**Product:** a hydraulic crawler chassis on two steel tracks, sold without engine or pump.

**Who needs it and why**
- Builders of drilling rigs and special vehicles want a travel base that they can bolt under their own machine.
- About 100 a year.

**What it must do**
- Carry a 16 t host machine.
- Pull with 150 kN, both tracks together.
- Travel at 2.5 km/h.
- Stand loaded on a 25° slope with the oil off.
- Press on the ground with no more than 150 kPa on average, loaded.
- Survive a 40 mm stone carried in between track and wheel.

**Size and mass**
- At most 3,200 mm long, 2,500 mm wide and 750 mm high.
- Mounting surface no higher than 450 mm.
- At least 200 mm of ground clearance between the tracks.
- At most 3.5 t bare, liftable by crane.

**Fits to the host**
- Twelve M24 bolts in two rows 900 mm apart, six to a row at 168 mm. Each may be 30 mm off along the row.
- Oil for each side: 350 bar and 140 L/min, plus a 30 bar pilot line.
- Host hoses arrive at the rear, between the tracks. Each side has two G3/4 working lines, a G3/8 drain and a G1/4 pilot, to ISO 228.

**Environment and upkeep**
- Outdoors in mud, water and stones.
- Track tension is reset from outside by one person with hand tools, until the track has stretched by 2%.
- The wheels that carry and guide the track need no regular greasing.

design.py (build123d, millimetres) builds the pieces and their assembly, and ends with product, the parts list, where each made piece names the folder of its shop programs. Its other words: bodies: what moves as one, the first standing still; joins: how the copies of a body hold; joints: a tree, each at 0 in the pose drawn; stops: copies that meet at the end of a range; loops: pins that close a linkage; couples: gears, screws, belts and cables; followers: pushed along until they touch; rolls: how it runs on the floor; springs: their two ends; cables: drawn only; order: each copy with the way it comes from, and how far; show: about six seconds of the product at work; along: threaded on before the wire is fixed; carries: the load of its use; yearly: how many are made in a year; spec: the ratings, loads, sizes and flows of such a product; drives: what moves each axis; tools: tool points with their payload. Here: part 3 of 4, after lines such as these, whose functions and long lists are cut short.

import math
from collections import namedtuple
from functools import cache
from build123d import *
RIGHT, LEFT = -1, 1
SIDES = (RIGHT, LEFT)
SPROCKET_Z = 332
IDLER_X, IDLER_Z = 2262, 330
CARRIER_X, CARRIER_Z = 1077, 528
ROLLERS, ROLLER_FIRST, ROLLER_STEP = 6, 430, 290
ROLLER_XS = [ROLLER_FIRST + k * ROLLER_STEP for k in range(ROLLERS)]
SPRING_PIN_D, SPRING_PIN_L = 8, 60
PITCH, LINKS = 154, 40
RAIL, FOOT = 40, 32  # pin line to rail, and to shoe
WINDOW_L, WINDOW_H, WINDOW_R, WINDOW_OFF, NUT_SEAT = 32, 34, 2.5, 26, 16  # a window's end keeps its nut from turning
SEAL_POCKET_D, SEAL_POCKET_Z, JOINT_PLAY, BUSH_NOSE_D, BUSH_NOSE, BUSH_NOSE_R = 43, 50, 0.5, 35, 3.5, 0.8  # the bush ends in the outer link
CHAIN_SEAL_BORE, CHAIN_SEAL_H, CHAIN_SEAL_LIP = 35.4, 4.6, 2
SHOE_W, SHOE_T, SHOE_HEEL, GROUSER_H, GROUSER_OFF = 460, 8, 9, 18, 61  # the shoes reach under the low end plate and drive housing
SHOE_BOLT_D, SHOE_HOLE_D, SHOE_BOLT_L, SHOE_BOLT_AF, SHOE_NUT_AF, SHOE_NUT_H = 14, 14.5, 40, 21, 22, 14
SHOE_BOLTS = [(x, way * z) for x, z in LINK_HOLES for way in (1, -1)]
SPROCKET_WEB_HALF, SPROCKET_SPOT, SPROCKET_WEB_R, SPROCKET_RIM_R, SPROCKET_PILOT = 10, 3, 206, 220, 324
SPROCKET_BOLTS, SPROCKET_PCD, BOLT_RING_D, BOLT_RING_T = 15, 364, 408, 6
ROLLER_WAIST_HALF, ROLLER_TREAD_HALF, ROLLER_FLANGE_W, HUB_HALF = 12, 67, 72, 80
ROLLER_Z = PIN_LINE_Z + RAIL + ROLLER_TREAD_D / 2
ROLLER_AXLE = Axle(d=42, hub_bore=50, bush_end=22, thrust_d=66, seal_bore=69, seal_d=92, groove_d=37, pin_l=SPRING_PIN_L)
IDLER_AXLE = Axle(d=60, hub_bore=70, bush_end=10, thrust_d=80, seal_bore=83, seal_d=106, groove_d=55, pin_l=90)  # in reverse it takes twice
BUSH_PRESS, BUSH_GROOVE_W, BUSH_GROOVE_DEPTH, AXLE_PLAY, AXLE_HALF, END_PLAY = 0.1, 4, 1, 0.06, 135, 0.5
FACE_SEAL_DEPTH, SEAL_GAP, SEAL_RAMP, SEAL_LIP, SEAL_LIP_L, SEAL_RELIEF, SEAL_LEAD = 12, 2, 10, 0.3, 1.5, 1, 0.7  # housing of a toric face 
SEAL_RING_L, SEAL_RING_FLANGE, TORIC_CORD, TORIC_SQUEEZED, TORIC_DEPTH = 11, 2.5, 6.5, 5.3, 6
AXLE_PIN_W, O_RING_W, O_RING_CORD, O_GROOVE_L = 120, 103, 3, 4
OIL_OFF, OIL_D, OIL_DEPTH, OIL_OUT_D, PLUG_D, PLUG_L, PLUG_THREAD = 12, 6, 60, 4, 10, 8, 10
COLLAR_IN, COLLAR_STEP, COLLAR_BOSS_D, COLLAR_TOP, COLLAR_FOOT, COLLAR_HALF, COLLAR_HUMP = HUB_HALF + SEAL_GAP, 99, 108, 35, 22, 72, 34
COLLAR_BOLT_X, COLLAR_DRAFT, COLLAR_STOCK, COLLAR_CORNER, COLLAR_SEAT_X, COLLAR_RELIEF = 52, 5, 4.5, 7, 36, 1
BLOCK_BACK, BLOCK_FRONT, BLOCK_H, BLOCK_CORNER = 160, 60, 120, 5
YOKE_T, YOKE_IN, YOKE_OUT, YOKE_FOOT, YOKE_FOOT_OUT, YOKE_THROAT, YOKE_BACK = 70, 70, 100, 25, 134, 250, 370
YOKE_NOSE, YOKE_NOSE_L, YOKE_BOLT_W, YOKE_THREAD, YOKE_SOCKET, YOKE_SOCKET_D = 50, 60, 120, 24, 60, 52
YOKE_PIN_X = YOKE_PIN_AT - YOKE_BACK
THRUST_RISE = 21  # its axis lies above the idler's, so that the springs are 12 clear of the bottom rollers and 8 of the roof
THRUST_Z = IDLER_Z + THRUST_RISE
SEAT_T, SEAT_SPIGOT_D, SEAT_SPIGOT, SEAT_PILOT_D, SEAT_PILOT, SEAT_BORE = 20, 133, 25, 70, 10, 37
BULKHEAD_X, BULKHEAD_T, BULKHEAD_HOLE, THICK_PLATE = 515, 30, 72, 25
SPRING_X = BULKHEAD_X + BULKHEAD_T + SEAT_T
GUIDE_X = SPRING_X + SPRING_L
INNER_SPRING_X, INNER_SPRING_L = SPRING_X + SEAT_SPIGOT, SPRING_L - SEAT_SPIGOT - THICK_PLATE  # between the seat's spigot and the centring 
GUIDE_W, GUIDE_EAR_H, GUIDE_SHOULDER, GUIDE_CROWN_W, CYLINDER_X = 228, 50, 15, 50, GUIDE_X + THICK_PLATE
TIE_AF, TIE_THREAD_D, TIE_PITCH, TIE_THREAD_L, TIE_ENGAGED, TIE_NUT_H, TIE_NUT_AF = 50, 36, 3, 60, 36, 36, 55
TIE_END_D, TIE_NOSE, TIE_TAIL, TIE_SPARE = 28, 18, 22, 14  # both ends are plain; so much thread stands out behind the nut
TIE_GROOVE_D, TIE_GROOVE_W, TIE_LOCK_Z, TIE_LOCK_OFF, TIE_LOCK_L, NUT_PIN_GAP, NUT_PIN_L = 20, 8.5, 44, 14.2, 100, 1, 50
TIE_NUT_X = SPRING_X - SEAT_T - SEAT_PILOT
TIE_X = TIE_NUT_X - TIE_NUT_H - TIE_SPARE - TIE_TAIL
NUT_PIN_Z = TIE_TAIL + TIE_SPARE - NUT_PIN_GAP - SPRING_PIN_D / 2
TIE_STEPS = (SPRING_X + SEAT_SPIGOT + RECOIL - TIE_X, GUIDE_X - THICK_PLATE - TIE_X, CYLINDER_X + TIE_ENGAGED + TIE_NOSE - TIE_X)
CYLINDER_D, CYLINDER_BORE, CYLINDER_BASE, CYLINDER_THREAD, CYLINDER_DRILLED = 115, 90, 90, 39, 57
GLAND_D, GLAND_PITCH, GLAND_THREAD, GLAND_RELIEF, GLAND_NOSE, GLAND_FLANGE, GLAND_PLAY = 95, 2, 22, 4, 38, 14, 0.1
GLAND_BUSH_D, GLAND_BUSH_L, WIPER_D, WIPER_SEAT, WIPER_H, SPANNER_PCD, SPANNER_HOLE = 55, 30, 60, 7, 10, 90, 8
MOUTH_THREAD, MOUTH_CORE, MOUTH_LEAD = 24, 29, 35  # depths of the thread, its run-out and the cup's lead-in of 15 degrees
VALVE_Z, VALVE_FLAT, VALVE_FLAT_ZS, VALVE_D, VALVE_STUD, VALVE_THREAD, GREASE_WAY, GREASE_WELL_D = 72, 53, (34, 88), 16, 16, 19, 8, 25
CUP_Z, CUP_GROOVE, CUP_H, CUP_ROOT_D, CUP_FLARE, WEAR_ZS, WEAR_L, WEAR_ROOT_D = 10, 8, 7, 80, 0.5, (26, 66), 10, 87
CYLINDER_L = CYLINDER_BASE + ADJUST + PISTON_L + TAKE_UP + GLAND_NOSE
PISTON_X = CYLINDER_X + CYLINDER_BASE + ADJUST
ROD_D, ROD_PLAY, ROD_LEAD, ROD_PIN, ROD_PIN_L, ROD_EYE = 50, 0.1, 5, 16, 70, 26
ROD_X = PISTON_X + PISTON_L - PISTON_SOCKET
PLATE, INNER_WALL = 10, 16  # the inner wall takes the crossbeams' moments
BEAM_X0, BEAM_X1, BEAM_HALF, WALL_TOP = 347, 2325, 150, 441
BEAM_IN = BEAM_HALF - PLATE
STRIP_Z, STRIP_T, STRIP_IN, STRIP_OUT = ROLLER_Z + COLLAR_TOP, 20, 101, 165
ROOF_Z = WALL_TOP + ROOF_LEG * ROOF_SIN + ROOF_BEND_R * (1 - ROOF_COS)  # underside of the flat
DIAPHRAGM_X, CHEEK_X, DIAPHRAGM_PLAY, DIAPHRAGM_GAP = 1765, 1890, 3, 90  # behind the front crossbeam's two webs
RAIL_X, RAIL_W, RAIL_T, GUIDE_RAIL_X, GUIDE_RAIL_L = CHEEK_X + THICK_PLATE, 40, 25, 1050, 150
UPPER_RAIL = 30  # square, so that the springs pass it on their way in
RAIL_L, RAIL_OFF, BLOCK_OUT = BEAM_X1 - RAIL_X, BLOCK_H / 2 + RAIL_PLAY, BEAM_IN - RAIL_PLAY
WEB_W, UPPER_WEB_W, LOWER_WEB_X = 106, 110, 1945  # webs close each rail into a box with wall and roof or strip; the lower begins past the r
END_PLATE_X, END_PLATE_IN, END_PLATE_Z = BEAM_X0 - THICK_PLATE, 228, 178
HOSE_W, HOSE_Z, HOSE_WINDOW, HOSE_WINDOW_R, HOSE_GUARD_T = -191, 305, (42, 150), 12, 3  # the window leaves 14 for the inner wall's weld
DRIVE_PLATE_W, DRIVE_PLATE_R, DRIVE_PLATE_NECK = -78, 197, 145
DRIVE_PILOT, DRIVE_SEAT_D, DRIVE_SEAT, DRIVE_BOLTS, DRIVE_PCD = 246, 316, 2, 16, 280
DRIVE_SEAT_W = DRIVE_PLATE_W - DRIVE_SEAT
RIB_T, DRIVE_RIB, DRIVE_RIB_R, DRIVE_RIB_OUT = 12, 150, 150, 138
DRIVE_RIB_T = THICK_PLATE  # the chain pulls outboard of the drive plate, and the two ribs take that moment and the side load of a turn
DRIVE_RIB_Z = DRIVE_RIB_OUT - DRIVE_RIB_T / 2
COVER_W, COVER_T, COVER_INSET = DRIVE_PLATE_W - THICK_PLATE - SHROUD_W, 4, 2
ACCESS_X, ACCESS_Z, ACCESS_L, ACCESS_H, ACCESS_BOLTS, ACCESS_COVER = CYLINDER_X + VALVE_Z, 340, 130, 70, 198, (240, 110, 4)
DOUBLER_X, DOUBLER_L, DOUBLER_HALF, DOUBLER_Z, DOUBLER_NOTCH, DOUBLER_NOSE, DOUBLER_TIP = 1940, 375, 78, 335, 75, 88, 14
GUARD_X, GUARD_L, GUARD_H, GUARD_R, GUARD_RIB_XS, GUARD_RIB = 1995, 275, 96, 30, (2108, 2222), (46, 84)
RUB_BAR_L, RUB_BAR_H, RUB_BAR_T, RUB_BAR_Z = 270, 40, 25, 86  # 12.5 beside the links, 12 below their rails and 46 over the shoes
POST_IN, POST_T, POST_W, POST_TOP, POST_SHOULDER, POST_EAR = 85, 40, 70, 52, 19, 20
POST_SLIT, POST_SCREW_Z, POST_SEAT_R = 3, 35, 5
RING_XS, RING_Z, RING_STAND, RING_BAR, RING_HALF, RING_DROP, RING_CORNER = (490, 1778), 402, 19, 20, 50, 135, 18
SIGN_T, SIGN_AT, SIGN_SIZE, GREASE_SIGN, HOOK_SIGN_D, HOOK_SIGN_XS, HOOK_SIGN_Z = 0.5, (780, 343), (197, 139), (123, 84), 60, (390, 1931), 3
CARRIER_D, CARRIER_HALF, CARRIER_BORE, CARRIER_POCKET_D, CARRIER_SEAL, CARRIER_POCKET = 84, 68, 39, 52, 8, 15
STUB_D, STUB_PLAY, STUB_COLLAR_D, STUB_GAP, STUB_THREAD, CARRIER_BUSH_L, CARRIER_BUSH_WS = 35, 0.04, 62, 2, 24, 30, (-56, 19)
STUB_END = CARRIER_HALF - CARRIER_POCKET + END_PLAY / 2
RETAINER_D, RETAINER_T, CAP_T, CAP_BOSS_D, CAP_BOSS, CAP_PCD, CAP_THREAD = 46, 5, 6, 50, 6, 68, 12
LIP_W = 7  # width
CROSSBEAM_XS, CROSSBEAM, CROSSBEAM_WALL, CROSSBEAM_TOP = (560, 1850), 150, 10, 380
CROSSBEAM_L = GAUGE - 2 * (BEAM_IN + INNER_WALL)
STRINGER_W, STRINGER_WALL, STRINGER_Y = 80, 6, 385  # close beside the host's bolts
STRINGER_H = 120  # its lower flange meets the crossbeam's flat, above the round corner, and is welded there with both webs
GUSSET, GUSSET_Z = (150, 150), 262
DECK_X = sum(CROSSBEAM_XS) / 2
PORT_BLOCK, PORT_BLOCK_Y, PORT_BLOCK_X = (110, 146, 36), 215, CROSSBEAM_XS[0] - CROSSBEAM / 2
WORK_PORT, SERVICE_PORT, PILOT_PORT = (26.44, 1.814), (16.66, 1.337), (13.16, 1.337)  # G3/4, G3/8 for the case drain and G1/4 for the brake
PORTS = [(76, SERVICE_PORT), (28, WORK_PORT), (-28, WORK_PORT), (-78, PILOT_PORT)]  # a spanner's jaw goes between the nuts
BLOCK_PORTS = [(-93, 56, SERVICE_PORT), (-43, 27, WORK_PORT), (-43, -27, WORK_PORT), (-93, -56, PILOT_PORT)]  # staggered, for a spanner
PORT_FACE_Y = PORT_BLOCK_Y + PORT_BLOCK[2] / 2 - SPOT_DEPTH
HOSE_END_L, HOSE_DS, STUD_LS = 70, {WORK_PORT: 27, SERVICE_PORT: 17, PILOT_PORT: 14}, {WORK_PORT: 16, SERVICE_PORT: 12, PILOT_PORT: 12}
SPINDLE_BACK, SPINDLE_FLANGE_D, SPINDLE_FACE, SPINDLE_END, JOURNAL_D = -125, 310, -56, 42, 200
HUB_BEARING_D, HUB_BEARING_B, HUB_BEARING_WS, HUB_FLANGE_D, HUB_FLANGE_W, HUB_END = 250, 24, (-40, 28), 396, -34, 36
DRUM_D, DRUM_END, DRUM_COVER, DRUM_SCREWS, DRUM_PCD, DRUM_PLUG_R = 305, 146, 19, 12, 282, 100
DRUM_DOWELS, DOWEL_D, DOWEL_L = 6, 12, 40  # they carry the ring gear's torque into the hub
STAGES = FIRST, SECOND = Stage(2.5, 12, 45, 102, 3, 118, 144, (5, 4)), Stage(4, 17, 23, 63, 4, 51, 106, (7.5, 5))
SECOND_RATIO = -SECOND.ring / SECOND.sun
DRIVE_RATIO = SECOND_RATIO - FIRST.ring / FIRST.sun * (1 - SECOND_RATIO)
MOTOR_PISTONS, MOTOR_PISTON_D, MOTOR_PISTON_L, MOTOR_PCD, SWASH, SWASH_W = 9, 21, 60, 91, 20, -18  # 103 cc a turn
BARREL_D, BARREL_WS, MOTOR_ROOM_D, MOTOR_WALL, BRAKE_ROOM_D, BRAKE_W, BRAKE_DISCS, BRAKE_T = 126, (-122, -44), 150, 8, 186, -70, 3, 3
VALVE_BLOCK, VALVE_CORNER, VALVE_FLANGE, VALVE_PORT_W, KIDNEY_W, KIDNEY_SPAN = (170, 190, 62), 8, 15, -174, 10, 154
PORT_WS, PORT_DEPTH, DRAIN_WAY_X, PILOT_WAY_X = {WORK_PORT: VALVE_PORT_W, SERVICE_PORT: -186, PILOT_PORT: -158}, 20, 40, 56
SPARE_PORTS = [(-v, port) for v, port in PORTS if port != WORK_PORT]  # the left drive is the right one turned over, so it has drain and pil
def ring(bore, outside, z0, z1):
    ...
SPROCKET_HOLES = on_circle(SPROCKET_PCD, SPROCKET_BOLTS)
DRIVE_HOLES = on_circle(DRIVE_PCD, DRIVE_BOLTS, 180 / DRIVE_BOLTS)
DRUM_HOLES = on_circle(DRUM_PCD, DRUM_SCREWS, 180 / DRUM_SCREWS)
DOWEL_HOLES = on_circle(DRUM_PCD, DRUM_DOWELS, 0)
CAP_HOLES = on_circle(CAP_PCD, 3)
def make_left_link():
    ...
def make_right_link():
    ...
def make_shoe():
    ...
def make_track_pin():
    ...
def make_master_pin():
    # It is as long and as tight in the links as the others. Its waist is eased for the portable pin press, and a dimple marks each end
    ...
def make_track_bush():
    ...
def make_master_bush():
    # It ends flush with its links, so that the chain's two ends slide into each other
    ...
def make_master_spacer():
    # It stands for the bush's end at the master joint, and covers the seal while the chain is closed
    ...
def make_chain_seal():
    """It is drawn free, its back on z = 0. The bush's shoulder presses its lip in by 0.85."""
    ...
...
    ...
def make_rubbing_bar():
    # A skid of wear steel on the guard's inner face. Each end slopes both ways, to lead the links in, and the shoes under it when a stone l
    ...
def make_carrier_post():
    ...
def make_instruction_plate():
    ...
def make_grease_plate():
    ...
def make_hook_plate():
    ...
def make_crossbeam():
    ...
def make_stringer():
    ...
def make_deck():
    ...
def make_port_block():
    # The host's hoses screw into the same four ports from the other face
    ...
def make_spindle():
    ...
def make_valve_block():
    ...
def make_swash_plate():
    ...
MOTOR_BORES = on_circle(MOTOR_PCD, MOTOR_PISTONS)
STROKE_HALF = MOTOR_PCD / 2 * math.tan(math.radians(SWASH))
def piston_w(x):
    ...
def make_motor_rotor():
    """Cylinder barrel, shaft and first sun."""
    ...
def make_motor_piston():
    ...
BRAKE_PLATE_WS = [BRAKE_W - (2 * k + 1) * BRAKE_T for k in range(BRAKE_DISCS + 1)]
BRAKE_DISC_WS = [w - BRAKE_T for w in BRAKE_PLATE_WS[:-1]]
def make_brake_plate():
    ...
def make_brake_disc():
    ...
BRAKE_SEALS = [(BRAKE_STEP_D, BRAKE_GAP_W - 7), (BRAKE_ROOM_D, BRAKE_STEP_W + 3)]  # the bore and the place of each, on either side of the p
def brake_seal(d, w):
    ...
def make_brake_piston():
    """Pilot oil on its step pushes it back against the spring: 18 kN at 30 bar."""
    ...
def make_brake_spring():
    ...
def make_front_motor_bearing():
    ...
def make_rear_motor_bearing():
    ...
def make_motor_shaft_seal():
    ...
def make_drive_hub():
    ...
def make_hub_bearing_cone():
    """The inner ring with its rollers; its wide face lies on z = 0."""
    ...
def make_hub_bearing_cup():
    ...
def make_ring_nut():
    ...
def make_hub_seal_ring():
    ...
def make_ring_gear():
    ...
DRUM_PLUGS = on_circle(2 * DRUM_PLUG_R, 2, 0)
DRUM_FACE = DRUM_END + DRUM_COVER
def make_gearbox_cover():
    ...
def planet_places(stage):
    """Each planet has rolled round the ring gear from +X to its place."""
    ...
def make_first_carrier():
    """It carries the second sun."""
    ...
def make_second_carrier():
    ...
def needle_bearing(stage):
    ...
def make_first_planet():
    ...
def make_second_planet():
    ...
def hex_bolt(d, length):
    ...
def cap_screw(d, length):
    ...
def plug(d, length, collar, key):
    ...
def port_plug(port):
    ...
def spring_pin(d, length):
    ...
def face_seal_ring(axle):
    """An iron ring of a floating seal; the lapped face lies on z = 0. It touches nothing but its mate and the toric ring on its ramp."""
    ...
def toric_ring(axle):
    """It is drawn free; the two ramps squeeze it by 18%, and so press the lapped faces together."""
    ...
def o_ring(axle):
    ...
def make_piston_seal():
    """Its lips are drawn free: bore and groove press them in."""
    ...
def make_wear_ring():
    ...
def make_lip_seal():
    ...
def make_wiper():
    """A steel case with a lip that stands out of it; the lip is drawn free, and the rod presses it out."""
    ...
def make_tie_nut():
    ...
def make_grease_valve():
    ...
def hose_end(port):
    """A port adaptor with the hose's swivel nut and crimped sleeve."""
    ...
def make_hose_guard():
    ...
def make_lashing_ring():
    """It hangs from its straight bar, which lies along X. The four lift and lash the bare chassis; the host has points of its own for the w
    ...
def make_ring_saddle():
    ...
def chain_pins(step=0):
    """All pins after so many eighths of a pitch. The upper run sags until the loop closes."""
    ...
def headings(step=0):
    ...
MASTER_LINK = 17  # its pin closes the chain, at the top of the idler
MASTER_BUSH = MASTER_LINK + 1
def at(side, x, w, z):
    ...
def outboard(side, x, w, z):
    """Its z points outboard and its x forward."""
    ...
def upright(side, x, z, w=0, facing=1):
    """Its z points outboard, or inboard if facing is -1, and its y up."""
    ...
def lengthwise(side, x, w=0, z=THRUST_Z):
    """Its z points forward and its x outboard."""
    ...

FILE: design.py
def side_plate(side, w0, w1, x=0, z=0):
    """A flat piece, drawn in side view, that fills W from w0 to w1."""
    return at(side, x, max(w0, w1) if side == LEFT else min(w0, w1), z) * Rot(X=90)


def cross_plate(side, x, w=0, z=0, thickness=THICK_PLATE):
    """A thick plate across the beam, drawn with x outboard and y up, from x forward."""
    return at(side, x + thickness * (side == RIGHT), w, z) * Rot(Z=90 * side) * Rot(X=90)


def corner(origin, first, second, thickness=RIB_T):
    """A rib with its square corner at origin, its legs along first and second, and its thickness evenly to both sides."""
    return Location(Plane(origin, x_dir=first, z_dir=Vector(first).cross(Vector(second)))) * Pos(Z=-thickness / 2)


def drive(side):
    return upright(side, 0, SPROCKET_Z)


def motor(side):
    """Its ports face forward on both sides, so the left one lies turned over."""
    return outboard(side, 0, 0, SPROCKET_Z)


def valve_port(side, v, port):
    """The mouth of a port that lies v above the drive's axis."""
    return lengthwise(side, VALVE_BLOCK[0] / 2, PORT_WS[port], SPROCKET_Z + v)


def sections():
    return [at(side, x, 0, z) * Rot(Y=way) * Rot(X=-90) for side in SIDES for (x, z), way in zip(chain_pins(), headings())]


FLIP = Rot(Y=180)
ENDS = (Location(), FLIP)  # the outboard end of a roller, and the inboard end

if __name__ == "__main__":
    track = sections()
    rollers = [upright(side, x, ROLLER_Z) for side in SIDES for x in ROLLER_XS]
    idlers = [upright(side, IDLER_X, IDLER_Z) for side in SIDES]
    roller_ends, idler_ends = ([place * end for place in wheels for end in ENDS] for wheels in (rollers, idlers))
    seal_face, axle_pin = Pos(Z=HUB_HALF + SEAL_GAP / 2), Pos(Z=AXLE_PIN_W) * Rot(X=90)
    carriers = [upright(side, CARRIER_X, CARRIER_Z) for side in SIDES]
    posts = [place * Pos(Z=-POST_IN - POST_T / 2) for place in carriers]
    drives = [drive(side) for side in SIDES]
    motors = [motor(side) for side in SIDES]
    masters = [place * Pos(PITCH) for place in track[MASTER_LINK::LINKS]]
    rings = [upright(side, x, RING_Z, BEAM_HALF + RING_STAND) for side in SIDES for x in RING_XS]
    cover_bolts = [at(side, p.X, COVER_W - COVER_T, SPROCKET_Z + p.Y) * Rot(X=90 * side) for side in SIDES for p in COVER_HOLES]
    access_bolts = [outboard(side, x, BEAM_HALF + ACCESS_COVER[2], z) for side in SIDES for x, z in ACCESS_HOLES]
    hose_ends = {kind: [place for side in SIDES for (v, port), (x, z, _) in zip(PORTS, BLOCK_PORTS) if port == kind for place in (
        valve_port(side, v, port), Pos(PORT_BLOCK_X + x, side * PORT_FACE_Y, HOSE_Z + z) * Rot(X=-90 * side))] for kind in HOSE_DS}
    spare_ports = {port: [valve_port(side, v, port) for side in SIDES] for v, port in SPARE_PORTS}
    glands = [lengthwise(side, CYLINDER_X + CYLINDER_L) for side in SIDES]
    planets = {stage: [place * planet_place for place in drives for planet_place in planet_places(stage)] for stage in STAGES}

    def rails(x, width=RAIL_W, z=IDLER_Z - RAIL_OFF - RAIL_T / 2):
        return [at(s, x, way * (BEAM_IN - width / 2), z) for s in SIDES for way in (1, -1)]

    def webs(w):
        return [side_plate(s, way * w, way * (w + PLATE)) for s in SIDES for way in (1, -1)]

    def copies(piece, places):
        return [place * piece for place in places]

    assembly = Compound(children=[
        *copies(make_deck(), [Pos(DECK_X, 0, CROSSBEAM_TOP)]),  # Deck
        *copies(make_crossbeam(), [Pos(x, 0, CROSSBEAM_TOP - CROSSBEAM / 2) * Rot(Z=90) for x in CROSSBEAM_XS]),  # Crossbeam
        *copies(make_stringer(), [Pos(DECK_X, s * STRINGER_Y, CROSSBEAM_TOP - STRINGER_H / 2) for s in SIDES]),  # Stringer
        *copies(make_gusset(), [corner((x + way * CROSSBEAM / 2, s * CROSSBEAM_L / 2, GUSSET_Z), (way, 0, 0), (0, -s, 0))
                                for s in SIDES for x, way in zip(CROSSBEAM_XS, (1, -1))]),  # Gusset
        *copies(make_port_block(), [Pos(PORT_BLOCK_X, s * PORT_BLOCK_Y, HOSE_Z) * Rot(X=90) for s in SIDES]),  # Port block
        *copies(make_outer_wall(), [side_plate(s, BEAM_IN, BEAM_HALF) for s in SIDES]),  # Outer wall
        *copies(make_inner_wall(), [side_plate(s, -BEAM_IN, -BEAM_IN - INNER_WALL) for s in SIDES]),  # Inner wall
        *copies(make_roof(), [at(s, 0, 0, ROOF_Z) for s in SIDES]),  # Roof
        *copies(make_fork_collar(), [at(s, 0, 0, ROOF_Z + PLATE) for s in SIDES]),  # Fork collar
        *copies(make_roller_strip(), [at(s, 0, 0, STRIP_Z + STRIP_T / 2) * Rot(X=90 - 90 * s * way) * Pos(Z=-STRIP_T / 2) for s in SIDES for way in (1, -1)]),  # Roller strip
        *copies(make_slide_rail(), rails(RAIL_X)),  # Slide rail
        *copies(make_upper_rail(), rails(RAIL_X, UPPER_RAIL, IDLER_Z + RAIL_OFF + UPPER_RAIL / 2)),  # Upper rail
        *copies(make_guide_rail(), rails(GUIDE_RAIL_X)),  # Guide rail
        *copies(make_upper_web(), webs(UPPER_WEB_W)),  # Upper web
        *copies(make_lower_web(), webs(WEB_W)),  # Lower web
        *copies(make_diaphragm(), [cross_plate(s, DIAPHRAGM_X) for s in SIDES]),  # Diaphragm
        *copies(make_fork_cheek(), [cross_plate(s, CHEEK_X) * turn for s in SIDES for turn in (Location(), Pos(Z=THICK_PLATE) * FLIP)]),  # Fork cheek
        *copies(make_fork_tie(), [at(s, 0, 0, STRIP_Z) for s in SIDES]),  # Fork tie
        *copies(make_bulkhead(), [cross_plate(s, BULKHEAD_X, thickness=BULKHEAD_T) for s in SIDES]),  # Bulkhead
        *copies(make_end_plate(), [cross_plate(s, END_PLATE_X) for s in SIDES]),  # End plate
        *copies(make_drive_plate(), [outboard(s, 0, DRIVE_PLATE_W - THICK_PLATE, SPROCKET_Z) for s in SIDES]),  # Drive plate
        *copies(make_drive_rib(), [corner(at(s, END_PLATE_X, DRIVE_PLATE_W, SPROCKET_Z + up * DRIVE_RIB_Z).position, (-1, 0, 0), (0, s, 0), DRIVE_RIB_T)
                                   for s in SIDES for up in (1, -1)]),  # Drive rib
        *copies(make_shroud(), [outboard(s, 0, COVER_W, SPROCKET_Z) for s in SIDES]),  # Shroud
        *copies(make_cover_lug(), [side_plate(s, COVER_W, COVER_W + RIB_T, 0, SPROCKET_Z) * place for s in SIDES for place in lug_places()]),  # Cover lug
        *copies(make_fork_doubler(), [outboard(s, DOUBLER_X, BEAM_HALF, DOUBLER_Z) for s in SIDES]),  # Fork doubler
        *copies(make_chain_guard(), [side_plate(s, way * STRIP_IN, way * (STRIP_IN + RIB_T), GUARD_X, STRIP_Z) for s in SIDES for way in (1, -1)]),  # Chain guard
        *copies(make_guard_rib(), [corner(at(s, x, way * (STRIP_IN + RIB_T), STRIP_Z).position, (0, s * way, 0), (0, 0, -1))
                                   for s in SIDES for way in (1, -1) for x in GUARD_RIB_XS]),  # Guard rib
        *copies(make_rubbing_bar(), [at(s, GUARD_X + GUARD_L / 2, way * (STRIP_IN - RUB_BAR_T / 2), RUB_BAR_Z + RUB_BAR_H / 2) * Rot(Z=90 + 90 * s * way)
                                     for s in SIDES for way in (1, -1)]),  # Rubbing bar
        *copies(make_carrier_post(), posts),  # Carrier post
        *copies(make_ring_saddle(), rings),  # Ring saddle
        *copies(make_lashing_ring(), rings),  # Lashing ring
        *copies(make_motor_cover(), [side_plate(s, COVER_W, COVER_W - COVER_T, 0, SPROCKET_Z) for s in SIDES]),  # Motor cover
        *copies(make_access_cover(), [outboard(s, ACCESS_X, BEAM_HALF, IDLER_Z) for s in SIDES]),  # Access cover
        *copies(ring(13, 24, 0, 2.5), cover_bolts),  # Cover washer

        *copies(hex_bolt(12, 20), [place * Pos(Z=2.5) for place in cover_bolts]),  # Motor cover bolt
        *copies(ring(10.5, 20, 0, 2), access_bolts),  # Access cover washer
        *copies(hex_bolt(10, 16), [place * Pos(Z=2) for place in access_bolts]),  # Access cover bolt
        *copies(make_instruction_plate(), [outboard(s, SIGN_AT[0], BEAM_HALF, SIGN_AT[1]) for s in SIDES]),  # Instruction plate
        *copies(make_grease_plate(), [outboard(s, ACCESS_X, BEAM_HALF + ACCESS_COVER[2], IDLER_Z) for s in SIDES]),  # Grease plate
        *copies(make_hook_plate(), [outboard(s, x, BEAM_HALF, HOOK_SIGN_Z) for s in SIDES for x in HOOK_SIGN_XS]),  # Hook plate
        *copies(make_hose_guard(), [cross_plate(s, END_PLATE_X, HOSE_W, HOSE_Z) for s in SIDES]),  # Hose guard
        *copies(hose_end(WORK_PORT), hose_ends[WORK_PORT]),  # Working hose end
        *copies(hose_end(SERVICE_PORT), hose_ends[SERVICE_PORT]),  # Service hose end
        *copies(hose_end(PILOT_PORT), hose_ends[PILOT_PORT]),  # Pilot hose end

        *copies(make_spindle(), motors),  # Spindle
        *copies(make_valve_block(), motors),  # Valve block
        *copies(port_plug(SERVICE_PORT), spare_ports[SERVICE_PORT]),  # Drain plug
        *copies(port_plug(PILOT_PORT), spare_ports[PILOT_PORT]),  # Pilot plug
        *copies(make_swash_plate(), motors),  # Swash plate
        *copies(make_motor_rotor(), motors),  # Motor rotor
        *copies(make_motor_piston(), [place * Pos(x, y, piston_w(x)) for place in motors for x, y in MOTOR_BORES]),  # Motor piston
        *copies(make_brake_plate(), [place * Pos(Z=w) for place in drives for w in BRAKE_PLATE_WS]),  # Brake plate
        *copies(make_brake_disc(), [place * Pos(Z=w) for place in drives for w in BRAKE_DISC_WS]),  # Brake disc
        *copies(make_brake_piston(), drives),  # Brake piston
        *copies(brake_seal(*BRAKE_SEALS[0]), drives),  # Large brake seal
        *copies(brake_seal(*BRAKE_SEALS[1]), drives),  # Small brake seal
        *copies(make_brake_spring(), drives),  # Brake spring
        *copies(make_front_motor_bearing(), drives),  # Front motor bearing
        *copies(make_rear_motor_bearing(), drives),  # Rear motor bearing
        *copies(make_motor_shaft_seal(), drives),  # Motor shaft seal
        *copies(make_drive_hub(), drives),  # Drive hub
        *copies(make_hub_bearing_cone(), [place * Pos(Z=w) * end for place in drives for w, end in zip(HUB_BEARING_WS, ENDS)]),  # Hub bearing cone
        *copies(make_hub_bearing_cup(), [place * Pos(Z=w) * end for place in drives for w, end in zip(HUB_BEARING_WS, ENDS)]),  # Hub bearing cup
        *copies(make_ring_nut(), drives),  # Ring nut
        *copies(make_hub_seal_ring(), [place * Pos(Z=SPINDLE_FACE + 1.5) for place in drives]),  # Hub seal ring
        *copies(make_hub_seal_ring(), [place * Pos(Z=SPINDLE_FACE + 1.5) * FLIP for place in drives]),  # Spindle seal ring
        *copies(make_ring_gear(), drives),  # Ring gear
        *copies(ring(0, DOWEL_D, -DOWEL_L / 2, DOWEL_L / 2), [place * Pos(x, y, HUB_END) for place in drives for x, y in DOWEL_HOLES]),  # Gearbox dowel
        *copies(make_gearbox_cover(), drives),  # Gearbox cover
        *copies(cap_screw(10, 140), [place * Pos(x, y, DRUM_FACE - 10) for place in drives for x, y in DRUM_HOLES]),  # Gearbox screw
        *copies(port_plug(SERVICE_PORT), [place * Pos(x, y, DRUM_FACE - 3) for place in drives for x, y in DRUM_PLUGS]),  # Gearbox plug
        *copies(make_first_carrier(), drives),  # First carrier
        *copies(make_second_carrier(), drives),  # Second carrier
        *copies(make_first_planet(), planets[FIRST]),  # First planet
        *copies(make_second_planet(), planets[SECOND]),  # Second planet
        *copies(needle_bearing(FIRST), planets[FIRST]),  # First planet bearing
        *copies(needle_bearing(SECOND), planets[SECOND]),  # Second planet bearing
        *copies(cap_screw(16, 45), [place * Pos(x, y, DRIVE_PLATE_W - THICK_PLATE) * FLIP for place in drives for x, y in DRIVE_HOLES]),  # Drive screw
        *copies(make_sprocket(), drives),  # Sprocket
        *copies(make_bolt_ring(), [place * Pos(Z=SPROCKET_WEB_HALF) for place in drives]),  # Bolt ring
        *copies(hex_bolt(16, 50), [place * Pos(x, y, SPROCKET_WEB_HALF + BOLT_RING_T) for place in drives for x, y in SPROCKET_HOLES]),  # Sprocket bolt

        *copies(make_roller_half(), roller_ends),  # Roller half
        *copies(make_pilot_ring(), rollers),  # Pilot ring
        *copies(make_roller_shaft(), rollers),  # Roller shaft
        *copies(make_roller_bush(), roller_ends),  # Roller bush
        *copies(face_seal_ring(ROLLER_AXLE), [end * seal_face * FLIP for end in roller_ends]),  # Turning seal ring
        *copies(face_seal_ring(ROLLER_AXLE), [end * seal_face for end in roller_ends]),  # Standing seal ring
        *copies(toric_ring(ROLLER_AXLE), [end * seal_face * half for end in roller_ends for half in ENDS]),  # Toric ring
        *copies(o_ring(ROLLER_AXLE), [end * Pos(Z=O_RING_W) for end in roller_ends]),  # Shaft O-ring
        *copies(plug(PLUG_D, PLUG_L, 14, 5), [place * Pos(OIL_OFF, 0, AXLE_HALF) for place in rollers + idlers]),  # Oil plug
        *copies(make_roller_collar(), roller_ends),  # Roller collar
        *copies(hex_bolt(16, 40), [end * Pos(way * COLLAR_BOLT_X, COLLAR_TOP - COLLAR_FOOT, AXLE_PIN_W) * Rot(X=90) * Rot(Z=30)
                                   for end in roller_ends for way in (1, -1)]),  # Roller bolt
        *copies(spring_pin(SPRING_PIN_D, SPRING_PIN_L), [end * axle_pin for end in roller_ends]),  # Spring pin
        *copies(make_idler(), idlers),  # Idler
        *copies(make_idler_shaft(), idlers),  # Idler shaft
        *copies(make_idler_bush(), idler_ends),  # Idler bush
        *copies(face_seal_ring(IDLER_AXLE), [end * seal_face * FLIP for end in idler_ends]),  # Idler turning seal ring
        *copies(face_seal_ring(IDLER_AXLE), [end * seal_face for end in idler_ends]),  # Idler standing seal ring
        *copies(toric_ring(IDLER_AXLE), [end * seal_face * half for end in idler_ends for half in ENDS]),  # Idler toric ring
        *copies(o_ring(IDLER_AXLE), [end * Pos(Z=O_RING_W) for end in idler_ends]),  # Idler O-ring
        *copies(spring_pin(SPRING_PIN_D, IDLER_AXLE.pin_l), [end * axle_pin for end in idler_ends]),  # Idler pin
        *copies(make_slide_block(), [outboard(s, IDLER_X, 0, IDLER_Z) * Rot(X=turn) for s in SIDES for turn in (0, 180)]),  # Slide block
        *copies(make_yoke(), [at(s, IDLER_X, 0, THRUST_Z) for s in SIDES]),  # Yoke
        *copies(make_yoke_pin(), [outboard(s, IDLER_X + YOKE_PIN_X, 0, THRUST_Z) for s in SIDES]),  # Yoke pin
        *copies(cap_screw(12, 45), [at(s, IDLER_X - BLOCK_BACK - YOKE_FOOT, way * YOKE_BOLT_W, THRUST_Z + up * THRUST_RISE) * Rot(Y=-90)
                                    for s in SIDES for way in (1, -1) for up in (1, -1)]),  # Yoke screw
        *copies(make_push_rod(), [lengthwise(s, ROD_X) for s in SIDES]),  # Push rod
        *copies(spring_pin(SPRING_PIN_D, ROD_PIN_L), [at(s, ROD_X + ROD_PIN, 0, THRUST_Z) for s in SIDES]),  # Rod pin
        *copies(make_piston(), [lengthwise(s, PISTON_X) for s in SIDES]),  # Piston
        *copies(make_piston_seal(), [lengthwise(s, PISTON_X + CUP_Z + CUP_GROOVE - CUP_H) for s in SIDES]),  # Piston seal
        *copies(make_wear_ring(), [lengthwise(s, PISTON_X + z) for s in SIDES for z in WEAR_ZS]),  # Wear ring
        *copies(make_grease_cylinder(), [lengthwise(s, CYLINDER_X) for s in SIDES]),  # Grease cylinder
        *copies(make_gland(), glands),  # Gland
        *copies(ring(ROD_D, GLAND_BUSH_D, 0, GLAND_BUSH_L), [place * Pos(Z=-GLAND_NOSE) for place in glands]),  # Gland bush
        *copies(make_wiper(), [place * Pos(Z=GLAND_FLANGE - WIPER_SEAT) for place in glands]),  # Wiper
        *copies(make_grease_valve(), [outboard(s, ACCESS_X, VALVE_FLAT, THRUST_Z) for s in SIDES]),  # Grease valve
        *copies(make_guide_plate(), [cross_plate(s, GUIDE_X, 0, THRUST_Z) for s in SIDES]),  # Guide plate
        *copies(make_centring_ring(), [lengthwise(s, GUIDE_X - THICK_PLATE) for s in SIDES]),  # Centring ring
        *copies(make_spring_seat(), [lengthwise(s, SPRING_X - SEAT_T) for s in SIDES]),  # Spring seat
        *copies(make_recoil_spring(), [lengthwise(s, SPRING_X) for s in SIDES]),  # Recoil spring
        *copies(make_inner_spring(), [lengthwise(s, INNER_SPRING_X) for s in SIDES]),  # Inner spring
        *copies(make_tie_rod(), [lengthwise(s, TIE_X) for s in SIDES]),  # Tie rod
        *copies(make_tie_nut(), [lengthwise(s, TIE_NUT_X - TIE_NUT_H) for s in SIDES]),  # Tie nut
        *copies(spring_pin(SPRING_PIN_D, TIE_LOCK_L), [lengthwise(s, CYLINDER_X) * Pos(0, TIE_LOCK_OFF, TIE_LOCK_Z) * Rot(Y=90) for s in SIDES]),  # Tie lock pin
        *copies(spring_pin(SPRING_PIN_D, NUT_PIN_L), [outboard(s, TIE_X + NUT_PIN_Z, 0, THRUST_Z) for s in SIDES]),  # Nut pin

        *copies(make_carrier_roller(), carriers),  # Carrier roller
        *copies(make_carrier_shaft(), carriers),  # Carrier shaft
        *copies(ring(STUB_D, CARRIER_BORE, 0, CARRIER_BUSH_L), [place * Pos(Z=w) for place in carriers for w in CARRIER_BUSH_WS]),  # Carrier bush
        *copies(make_lip_seal(), [place * Pos(Z=CARRIER_SEAL - CARRIER_HALF - LIP_W) for place in carriers]),  # Carrier seal
        *copies(make_carrier_washer(), [place * Pos(Z=STUB_END) for place in carriers]),  # Carrier washer
        *copies(hex_bolt(12, 25), [place * Pos(Z=STUB_END + RETAINER_T) for place in carriers]),  # Carrier washer bolt
        *copies(make_carrier_cap(), [place * Pos(Z=CARRIER_HALF) for place in carriers]),  # Carrier cap
        *copies(cap_screw(6, 16), [place * Pos(x, y, CARRIER_HALF + CAP_T) for place in carriers for x, y in CAP_HOLES]),  # Cap screw
        *copies(cap_screw(12, 40), [place * Pos(-POST_EAR, POST_SCREW_Z) * Rot(Y=-90) for place in posts]),  # Clamp screw

        *copies(make_left_link(), track),  # Left link
        *copies(make_right_link(), track),  # Right link
        *copies(make_track_bush(), [place for n, place in enumerate(track) if n % LINKS != MASTER_BUSH]),  # Track bush
        *copies(make_master_bush(), track[MASTER_BUSH::LINKS]),  # Master bush
        *copies(make_master_spacer(), [place * end for place in masters for end in ENDS]),  # Master spacer
        *copies(make_track_pin(), [place * Pos(PITCH) for n, place in enumerate(track) if n % LINKS != MASTER_LINK]),  # Track pin
        *copies(make_master_pin(), masters),  # Master pin
        *copies(make_chain_seal(), [place * Pos(PITCH) * end * Pos(Z=SEAL_POCKET_Z) for place in track for end in ENDS]),  # Chain seal
        *copies(make_shoe(), track),  # Shoe
        *copies(hex_bolt(SHOE_BOLT_D, SHOE_BOLT_L), [place * Pos(x, -FOOT - SHOE_T, z) * Rot(X=90) for place in track for x, z in SHOE_BOLTS]),  # Track bolt
        *copies(make_track_nut(), [place * Pos(x, -NUT_SEAT, z) * Rot(X=-90) for place in track for x, z in SHOE_BOLTS]),  # Track nut
    ])


# ======== The product

NAME = {RIGHT: "right", LEFT: "left"}
UP, DOWN, AHEAD, ASTERN, ACROSS = [0, 0, 1], [0, 0, -1], [1, 0, 0], [-1, 0, 0], [0, 1, 0]
BLACK, TRACK_GREY, DECK_GREY = "#1e1f20 paint", "#4a4845 paint", "#8a8279 paint"
S355, S235, C45, CRMO, BORON = "structural steel S355", "mild steel S235", "steel C45", "alloy steel 42CrMo4", "bolt steel 23MnB4"
IRON, GEAR_STEEL = "ductile iron", "case-hardening steel 16MnCr5"
TRAVEL_DRIVE = "hydraulic travel drive: 103 cc axial piston motor, 350 bar, with brake, counterbalance valve, reliefs set to 370 bar forward and 305 in reverse, and planetary gearbox 43.7:1"
LASHING = "weld-on lashing ring 5 t with saddle"
ROLLER_PARTS = ("Roller shaft", "Roller bush", "Turning seal ring", "Standing seal ring", "Shaft O-ring", "Spring pin", "Toric ring")
IDLER_PARTS = ("Idler shaft", "Idler bush", "Idler turning seal ring", "Idler standing seal ring", "Idler O-ring", "Idler pin", "Idler toric ring")


def some(piece, group, each):
    """The names of one group's copies, where each group has so many."""
    return [f"{piece}-{group * each + k + 1}" for k in range(each)]


def one(piece, group):
    return f"{piece}-{group + 1}"


def every(group, **counts):
    return [name for piece, each in counts.items() for name in some(piece.replace("_", " "), group, each)]


def point(side, x, w, z):
    return list(at(side, x, w, z).position)


def thread(male, d, pitch, start, end):
    return {"male": male, "d": d, "pitch": pitch, "from": list(start), "to": list(end)}


def put(names, way, travel):
    return {"put": [names] if isinstance(names, str) else names, "from": way, "travel": travel}


def made(material, finish, *names):
    return {name: {"folder": name.lower().replace(" ", "_"), "material": material, "finish": finish} for name in names}


def drive_parts(material, finish, *names, **more):
    return {name: {"bought": TRAVEL_DRIVE, "material": material, "finish": finish, **more} for name in names}


def bought(name, material, finish, **more):
    return {"bought": name, "material": material, "finish": finish, **more}


pieces = {
    **made(S355, DECK_GREY, "Deck"),
    **made(S355, BLACK, "Crossbeam", "Stringer", "Gusset", "Port block", "Outer wall", "Inner wall", "Roof", "Fork collar", "Roller strip",
           "Slide rail", "Bulkhead", "End plate", "Drive plate", "Drive rib", "Fork doubler", "Chain guard", "Guard rib", "Carrier post",
           "Shroud", "Yoke", "Guide plate", "Centring ring", "Guide rail", "Upper web", "Lower web", "Diaphragm", "Fork tie", "Fork cheek", "Upper rail"),
    **made("wear steel 450 HB", BLACK, "Rubbing bar"),
    **made(S355, "steel", "Pilot ring"),
    **made(S235, BLACK, "Cover lug", "Motor cover", "Access cover"),
    **made("aluminium 5052-H32", "#d8d8d0 paint", "Instruction plate"),
    **made("aluminium 5052-H32", "#e0b000 paint", "Grease plate", "Hook plate"),
    **made(CRMO, BLACK, "Sprocket", "Idler"),  # its casting grade, G42CrMo4
    **made(S355, "zinc steel", "Bolt ring"),
    **made(C45, BLACK, "Roller half", "Roller collar", "Slide block", "Carrier roller", "Carrier cap", "Spring seat", "Grease cylinder", "Gland"),
    **made(C45, "chrome", "Push rod"),
    **made(C45, "blackened steel", "Carrier shaft"),
    **made(C45, "steel", "Piston"),
    **made("phosphor bronze", "bronze", "Roller bush", "Idler bush", "Carrier washer"),
    **made(CRMO, "steel", "Tie rod"),
    **made("spring steel", BLACK, "Recoil spring", "Inner spring"),  # 60Si2Mn, hot-coiled, shot peened and preset, with ground ends
    **made(CRMO, BLACK, "Left link", "Right link"),
    **made(BORON, TRACK_GREY, "Shoe"),
    **made(CRMO, "blackened steel", "Roller shaft", "Idler shaft", "Track pin", "Master pin", "Yoke pin"),
    **made(GEAR_STEEL, "blackened steel", "Track bush", "Master bush", "Master spacer"),
    **drive_parts(IRON, BLACK, "Spindle", threads=[thread(False, 16, 2, (x, y, DRIVE_SEAT_W), (x, y, SPINDLE_FACE)) for x, y in DRIVE_HOLES]
                  + [thread(True, JOURNAL_D, 3, (0, 0, SPINDLE_END), (0, 0, HUB_BEARING_WS[1]))]),
    **drive_parts(IRON, BLACK, "Drive hub", threads=[thread(False, 16, 2, (x, y, -SPROCKET_WEB_HALF), (x, y, HUB_FLANGE_W)) for x, y in SPROCKET_HOLES]
                  + [thread(False, 10, 1.5, (x, y, HUB_END), (x, y, HUB_END - 24)) for x, y in DRUM_HOLES]),
    **drive_parts(IRON, BLACK, "Valve block", threads=[thread(False, *port, (VALVE_BLOCK[0] / 2, v, PORT_WS[port]), (VALVE_BLOCK[0] / 2 - PORT_DEPTH, v, PORT_WS[port]))
                                                       for v, port in PORTS + SPARE_PORTS]),
    **drive_parts(GEAR_STEEL, BLACK, "Ring gear"),
    **drive_parts(IRON, BLACK, "Gearbox cover", threads=[thread(False, *SERVICE_PORT, (x, y, DRUM_FACE - 3), (x, y, DRUM_END + 3)) for x, y in DRUM_PLUGS]),
    **drive_parts(CRMO, BLACK, "Gearbox screw", threads=[thread(True, 10, 1.5, (0, 0, -108), (0, 0, -140))]),
    **drive_parts(C45, BLACK, "Gearbox plug", threads=[thread(True, *SERVICE_PORT, (0, 0, 0), (0, 0, -STUD_LS[SERVICE_PORT]))]),
    **drive_parts(C45, "steel", "Ring nut", threads=[thread(False, JOURNAL_D, 3, (0, 0, HUB_BEARING_WS[1]), (0, 0, SPINDLE_END))]),
    **drive_parts(GEAR_STEEL, "steel", "Swash plate", "Motor rotor", "Motor piston", "Brake plate", "Brake piston", "Brake spring",
                  "First carrier", "Second carrier", "First planet", "Second planet"),
    **drive_parts("bearing steel 100Cr6", "steel", "Front motor bearing", "Rear motor bearing", "Hub bearing cone", "Hub bearing cup", "Hub seal ring",
                  "Spindle seal ring", "First planet bearing", "Second planet bearing", "Gearbox dowel"),
    **drive_parts("sintered bronze", "bronze", "Brake disc"),
    **drive_parts("rubber NBR", "black rubber", "Motor shaft seal", "Large brake seal", "Small brake seal"),
    "Ring saddle": bought(LASHING, S355, BLACK),
    "Lashing ring": bought(LASHING, CRMO, BLACK),
    **{name: bought(f"floating face seal {axle.seal_bore} x {axle.seal_d} x {2 * SEAL_RING_L}, two lapped rings with toric rings", *kind)
       for axle, parts in ((ROLLER_AXLE, ROLLER_PARTS), (IDLER_AXLE, IDLER_PARTS))
       for name, kind in ((parts[2], ("cast iron", "steel")), (parts[3], ("cast iron", "steel")), (parts[6], ("rubber NBR", "black rubber")))},
    "Hose guard": bought("rubber edge guard for a 42 x 150 window in 25 mm plate", "rubber NBR", "black rubber"),
    **{name: bought(f"crimped hose end with {size} port adaptor and captive seal, 400 bar", C45, "zinc steel",
                    threads=[thread(True, *port, (0, 0, 0), (0, 0, -STUD_LS[port]))])
       for name, size, port in (("Working hose end", "G3/4", WORK_PORT), ("Service hose end", "G3/8", SERVICE_PORT), ("Pilot hose end", "G1/4", PILOT_PORT))},
    **{name: bought(f"screw plug DIN 908 {size} with captive seal", C45, "zinc steel", threads=[thread(True, *port, (0, 0, 0), (0, 0, -STUD_LS[port]))])
       for name, size, port in (("Drain plug", "G3/8", SERVICE_PORT), ("Pilot plug", "G1/4", PILOT_PORT))},
    "Shaft O-ring": bought(f"ORING {ROLLER_AXLE.groove_d}x{O_RING_CORD}", "rubber NBR", "black rubber"),
    "Idler O-ring": bought(f"ORING {IDLER_AXLE.groove_d}x{O_RING_CORD}", "rubber NBR", "black rubber"),
    "Oil plug": bought("screw plug DIN 908 M10 x 1 with captive seal", C45, "blackened steel", threads=[thread(True, PLUG_D, 1, (0, 0, 0), (0, 0, -PLUG_L))]),
    "Idler pin": bought("slotted spring pin ISO 8752 8 x 90, heavy duty", "spring steel", "blackened steel"),
    "Rod pin": bought("slotted spring pin ISO 8752 8 x 70, heavy duty", "spring steel", "blackened steel"),
    "Spring pin": bought("slotted spring pin ISO 8752 8 x 60, heavy duty", "spring steel", "blackened steel"),
    "Tie lock pin": bought("slotted spring pin ISO 8752 8 x 100, heavy duty", "spring steel", "blackened steel"),
    "Nut pin": bought("slotted spring pin ISO 8752 8 x 50, heavy duty", "spring steel", "blackened steel"),
    "Piston seal": bought("piston seal 80 x 90 x 7, polyurethane u-cup, 400 bar", "TPU", "blue plastic"),
    "Wear ring": bought("split wear ring 87 x 90 x 10, clips into its groove", "acetal (POM)", "white plastic", flexible=True),
    "Wiper": bought("rod wiper 50 x 60 x 7/10, polyurethane in a steel case", "TPU", "blue plastic"),
    "Gland bush": bought("wrapped composite bush 50 x 55 x 30", "sintered bronze", "bronze"),
    "Grease valve": bought("track adjuster grease valve M16 x 1.5 with nipple and captive seal", C45, "zinc steel",
                           threads=[thread(True, VALVE_D, 1.5, (0, 0, 0), (0, 0, -VALVE_STUD))]),
    "Tie nut": bought("all-metal lock nut ISO 10513 M36 x 3, class 10", CRMO, "zinc steel", threads=[thread(False, TIE_THREAD_D, TIE_PITCH, (0, 0, 0), (0, 0, TIE_NUT_H))]),
    "Carrier bush": bought("wrapped composite bush 35 x 39 x 30", "sintered bronze", "bronze"),
    "Carrier seal": bought("rotary shaft seal 35 x 52 x 7, type AS, nbr", "rubber NBR", "black rubber", grams=17.9),
    "Chain seal": bought(f"track joint seal {CHAIN_SEAL_BORE} x {SEAL_POCKET_D} x {CHAIN_SEAL_H}, polyurethane", "TPU", "black rubber"),
    "Track bolt": bought("track bolt M14 x 1.5 x 40, class 12.9", CRMO, "blackened steel", threads=[thread(True, SHOE_BOLT_D, 1.5, (0, 0, -10), (0, 0, -SHOE_BOLT_L))]),
    "Track nut": bought("square track nut M14 x 1.5, class 12", CRMO, "blackened steel", threads=[thread(False, SHOE_BOLT_D, 1.5, (0, 0, 0), (0, 0, SHOE_NUT_H))]),
    # Screws that hold drives, sprockets, yokes and rollers are of class 12.9 and clamp unpainted faces, the others of 8.8; all are set with thread locker
    **{name: {"bought": size} for name, size in {
        "Cover washer": "ISO7089 M12", "Motor cover bolt": "ISO4017 M12x20", "Access cover washer": "ISO7089 M10", "Access cover bolt": "ISO4017 M10x16",
        "Drive screw": "ISO4762 M16x45", "Sprocket bolt": "ISO4017 M16x50", "Yoke screw": "ISO4762 M12x45", "Carrier washer bolt": "ISO4017 M12x25"}.items()},
    **{name: {"bought": size, "finish": "blackened steel"} for name, size in {
        "Roller bolt": "ISO4017 M16x40", "Cap screw": "ISO4762 M6x16", "Clamp screw": "ISO4762 M12x40"}.items()},
}
pieces["Tie rod"]["threads"] = [thread(True, TIE_THREAD_D, TIE_PITCH, (0, 0, z), (0, 0, z + way * TIE_THREAD_L)) for z, way in ((TIE_TAIL, 1), (TIE_STEPS[2] - TIE_NOSE, -1))]
pieces["Grease cylinder"]["threads"] = [thread(False, TIE_THREAD_D, TIE_PITCH, (0, 0, 0), (0, 0, CYLINDER_THREAD)),
                                        thread(False, GLAND_D, GLAND_PITCH, (0, 0, CYLINDER_L), (0, 0, CYLINDER_L - MOUTH_THREAD))]
pieces["Gland"]["threads"] = [thread(True, GLAND_D, GLAND_PITCH, (0, 0, -GLAND_THREAD), (0, 0, -GLAND_RELIEF))]

bodies, joins, joints, stops, loops, couples, followers, springs, cables, drives = {"frame": ["Deck-1"]}, [], [], [], [], [], [], [], [], []


def join(kind, first, *others):
    joins.extend([first, other, kind] for other in others)


def joint(name, kind, on, copies, where, axis=ACROSS, **more):
    """A body of that name, and the joint that carries it."""
    bodies[name] = copies
    joints.append({"name": name, "type": kind, "on": on, "moves": name, "at": where, "axis": axis, **more})


def side_frame(n, side):
    """One side frame's fillet welds, and the order in which its plates are tacked."""
    out, inward = [0, side, 0], [0, -side, 0]
    outer, inner, roof, end, bulkhead, plate, shroud, collar, post, doubler = every(
        n, Outer_wall=1, Inner_wall=1, Roof=1, End_plate=1, Bulkhead=1, Drive_plate=1, Shroud=1, Fork_collar=1, Carrier_post=1, Fork_doubler=1)
    (ribs, lugs), (tie, diaphragm) = (some(piece, n, 4) for piece in ("Guard rib", "Cover lug")), every(n, Fork_tie=1, Diaphragm=1)
    rails, upper_rails, guide_rails, cheeks = (some(piece, n, 2) for piece in ("Slide rail", "Upper rail", "Guide rail", "Fork cheek"))
    strips, guards, bars, upper_webs, lower_webs, drive_ribs, saddles, bails = (some(piece, n, 2) for piece in (
        "Roller strip", "Chain guard", "Rubbing bar", "Upper web", "Lower web", "Drive rib", "Ring saddle", "Lashing ring"))
    on_outer, on_inner = zip(rails, upper_rails, guide_rails)
    join("weld", outer, *on_outer, bulkhead, diaphragm, cheeks[0], roof, strips[0], end, doubler, *saddles)
    join("weld", inner, *on_inner, bulkhead, diaphragm, cheeks[1], roof, strips[1], end)
    join("weld", roof, end, collar, post, diaphragm, *cheeks, *upper_webs)
    join("weld", end, *strips, plate, shroud, *drive_ribs)
    join("weld", plate, shroud, *drive_ribs)
    join("weld", shroud, *lugs)
    for k in (0, 1):
        join("weld", strips[k], bulkhead, diaphragm, cheeks[k], lower_webs[k], tie, guards[k], *ribs[2 * k:2 * k + 2])
        join("weld", guards[k], bars[k], *ribs[2 * k:2 * k + 2])
        join("weld", cheeks[k], rails[k], upper_rails[k], upper_webs[k])
        join("weld", upper_rails[k], upper_webs[k])
        join("weld", rails[k], lower_webs[k])
        joint(f"{NAME[side]} lashing ring {k + 1}", "hinge", "frame", [bails[k]], point(side, RING_XS[k], BEAM_HALF + RING_STAND, RING_Z), [side, 0, 0],
              range=[0, 180], slack=True)
    return {"group": f"{NAME[side]} side frame", "steps": [
        {"put": [inner]}, put(list(on_inner), out, 60), put([bulkhead, diaphragm, cheeks[1]], out, 60),
        {"group": f"{NAME[side]} outer wall", "steps": [{"put": [outer]}, put(list(on_outer), inward, 60), put(cheeks[0], inward, 60), put(doubler, out, 40)]},
        put(f"@{NAME[side]} outer wall", out, 80), put(roof, UP, 80), put(collar, UP, 40), put(post, UP, 40), put(strips, DOWN, 40),
        put(upper_webs + lower_webs, AHEAD, RAIL_L + 20), put(tie, DOWN, 40), put(guards, DOWN, 40), put(ribs, DOWN, 100), put(bars, DOWN, 60),
        {"group": f"{NAME[side]} drive bracket", "steps": [{"put": [end]}, put(plate, ASTERN, 40), put(drive_ribs, out, 80), put(shroud, inward, 140), put(lugs, inward, 40)]},
        put(f"@{NAME[side]} drive bracket", ASTERN, 40), *[put([saddle, bail], out, 60) for saddle, bail in zip(saddles, bails)]]}


def axle_set(parts, a, oil_plug, wheel, halves, ends, side):
    """A wheel (a copy, or the group of its halves) on its shaft between two collars or slide blocks: what turns, what stands, and the steps that build it."""
    shaft, (bushes, turning, standing, o_rings, pins), torics = one(parts[0], a), (some(p, a, 2) for p in parts[1:6]), some(parts[6], a, 4)
    steps, in_ends, in_wheel = [{"put": [shaft]}, put(wheel, [0, side, 0], 230)], torics[::2], torics[1::2]
    for k, way in enumerate(([0, side, 0], [0, -side, 0])):
        join("press", halves[k % len(halves)], bushes[k], in_wheel[k])
        join("press", ends[k], in_ends[k], pins[k])
        join("press", shaft, pins[k])
        steps += [put(bushes[k], way, 140), put([in_wheel[k], turning[k], standing[k], in_ends[k]], way, 80), put(o_rings[k], way, 40), put(ends[k], way, 70)]
    steps += [put(pins, UP, BLOCK_H), put(oil_plug, [0, side, 0], 20)]
    return [*halves, *bushes, *turning, *in_wheel], [shaft, oil_plug, *ends, *standing, *in_ends, *o_rings, *pins], steps

def bottom_rollers(n, side):
    steps = []
    for k, x in enumerate(ROLLER_XS):
        a, name = n * ROLLERS + k, f"{NAME[side]} roller {k + 1}"
        halves, pilot = some("Roller half", a, 2), one("Pilot ring", a)
        join("weld", *halves)
        join("press", pilot, *halves)
        turning, _, build = axle_set(ROLLER_PARTS, a, one("Oil plug", a), f"@{name} shell", halves, some("Roller collar", a, 2), side)
        joint(name, "hinge", "frame", [*turning, pilot], point(side, x, 0, ROLLER_Z))
        shell = {"group": f"{name} shell", "steps": [{"put": halves[:1]}, put(pilot, [0, -side, 0], 30), put(halves[1], [0, -side, 0], 30)]}
        steps += [{"group": name, "steps": [shell, *build]}, put(f"@{name}", DOWN, 150), put(some("Roller bolt", a, 4), DOWN, 60)]
    return steps


def carrier_roller(n, side):
    name, out = f"{NAME[side]} carrier roller", [0, side, 0]
    roller, shaft, seal, washer, bolt, cap, post, screw = every(
        n, Carrier_roller=1, Carrier_shaft=1, Carrier_seal=1, Carrier_washer=1, Carrier_washer_bolt=1, Carrier_cap=1, Carrier_post=1, Clamp_screw=1)
    bushes, screws = some("Carrier bush", n, 2), some("Cap screw", n, 3)
    join("press", roller, *bushes, seal)  # it is filled with oil before the cap goes on, with flange sealant
    join("clamp", post, shaft)
    joint(name, "hinge", "frame", [roller, seal, cap, *bushes, *screws], point(side, CARRIER_X, 0, CARRIER_Z))
    return [{"group": name, "steps": [
        {"put": [roller]}, put(bushes[0], [0, -side, 0], 60), put(bushes[1], out, 60), put(seal, [0, -side, 0], 20), put(shaft, [0, -side, 0], 140),
        put(washer, out, 30), put(bolt, out, 50), put(cap, out, 20), put(screws, out, 30)]},
        put(f"@{name}", out, 60), put(screw, [side, 0, 0], 60)]


def travel_drive(n, side):
    name, out, inward, axis = NAME[side], [0, side, 0], [0, -side, 0], point(side, 0, 0, SPROCKET_Z)
    spindle, rotor, swash, ring_gear, carrier, sprocket, bolt_ring = every(
        n, Spindle=1, Motor_rotor=1, Swash_plate=1, Ring_gear=1, First_carrier=1, Sprocket=1, Bolt_ring=1)
    pistons, bolts = some("Motor piston", n, MOTOR_PISTONS), some("Sprocket bolt", n, SPROCKET_BOLTS)
    in_spindle = [swash, *every(n, Spindle_seal_ring=1, Front_motor_bearing=1, Motor_shaft_seal=1, Hub_bearing_cone=2)]
    in_hub = every(n, Hub_seal_ring=1, Hub_bearing_cup=2)
    join("press", spindle, *in_spindle)
    join("press", one("Drive hub", n), *in_hub)
    fixed = [spindle, *in_spindle, *every(n, Valve_block=1, Brake_plate=BRAKE_DISCS + 1, Brake_piston=1, Large_brake_seal=1, Small_brake_seal=1,
                                          Brake_spring=1, Rear_motor_bearing=1, Ring_nut=1, Second_carrier=1)]
    hub = [ring_gear, *in_hub, *every(n, Drive_hub=1, Gearbox_cover=1, Gearbox_dowel=DRUM_DOWELS, Gearbox_screw=DRUM_SCREWS, Gearbox_plug=2)]
    barrel = [rotor, *some("Brake disc", n, BRAKE_DISCS)]
    planets, needles = ({stage: some(f"{word} {piece}", n, stage.planets) for stage, word in zip(STAGES, ("First", "Second"))} for piece in ("planet", "planet bearing"))

    def geared(follower, driver, ratio, first, second):
        couples.append({"follows": f"{name} {follower}", "drive": f"{name} {driver}", "ratio": ratio, "between": [first, second], "unit": True})

    joint(f"{name} sprocket", "hinge", "frame", [sprocket, bolt_ring, *hub, *bolts], axis)
    joint(f"{name} motor", "hinge", "frame", barrel, axis)
    joint(f"{name} first carrier", "hinge", "frame", [carrier], axis)
    for stage, on, word, ring_turn in ((FIRST, f"{name} first carrier", "first", 1 - SECOND_RATIO), (SECOND, "frame", "second", 1)):
        for k, place in enumerate(planet_places(stage)):
            joint(f"{name} {word} planet {k + 1}", "hinge", on, [planets[stage][k], needles[stage][k]], list((drive(side) * place * Pos(Z=stage.w0)).position))
            geared(f"{word} planet {k + 1}", "sprocket", ring_turn * stage.ring / stage.planet, planets[stage][k], ring_gear)
    geared("first carrier", "second planet 1", -SECOND.planet / SECOND.sun, carrier, planets[SECOND][0])
    geared("motor", "first planet 1", DRIVE_RATIO / (1 - SECOND_RATIO) * FIRST.planet / FIRST.ring, rotor, planets[FIRST][0])
    for k, (x, y) in enumerate(MOTOR_BORES):
        stroke = piston_w(x) - piston_w(0)
        joint(f"{name} motor piston {k + 1}", "slide", f"{name} motor", [pistons[k]], list((motor(side) * Pos(x, y, piston_w(x))).position), out,
              range=[-STROKE_HALF - stroke - 1, STROKE_HALF - stroke + 1])
        followers.append({"joint": f"{name} motor piston {k + 1}", "between": [pistons[k], swash], "toward": 1})
    # 103 cc at 350 bar gives 575 N m; through 43.7:1 at 90% that is 22.6 kN m, and 24 kN m when the reliefs open at 370 bar; in reverse they open at 305 bar, at 19.8 kN m
    drives.append({"joint": f"{name} sprocket", "by": [spindle, rotor], "rated": 22500, "peak": 24000, "speed": 186, "brake": True})
    gears = [carrier, *[copy for stage in STAGES for copy in planets[stage] + needles[stage]]]
    return [put(fixed + hub + barrel + pistons + gears, out, 300), put(some("Drive screw", n, DRIVE_BOLTS), inward, 200),
            put(sprocket, out, 200), put(bolt_ring, out, 200), put(bolts, out, 60)]
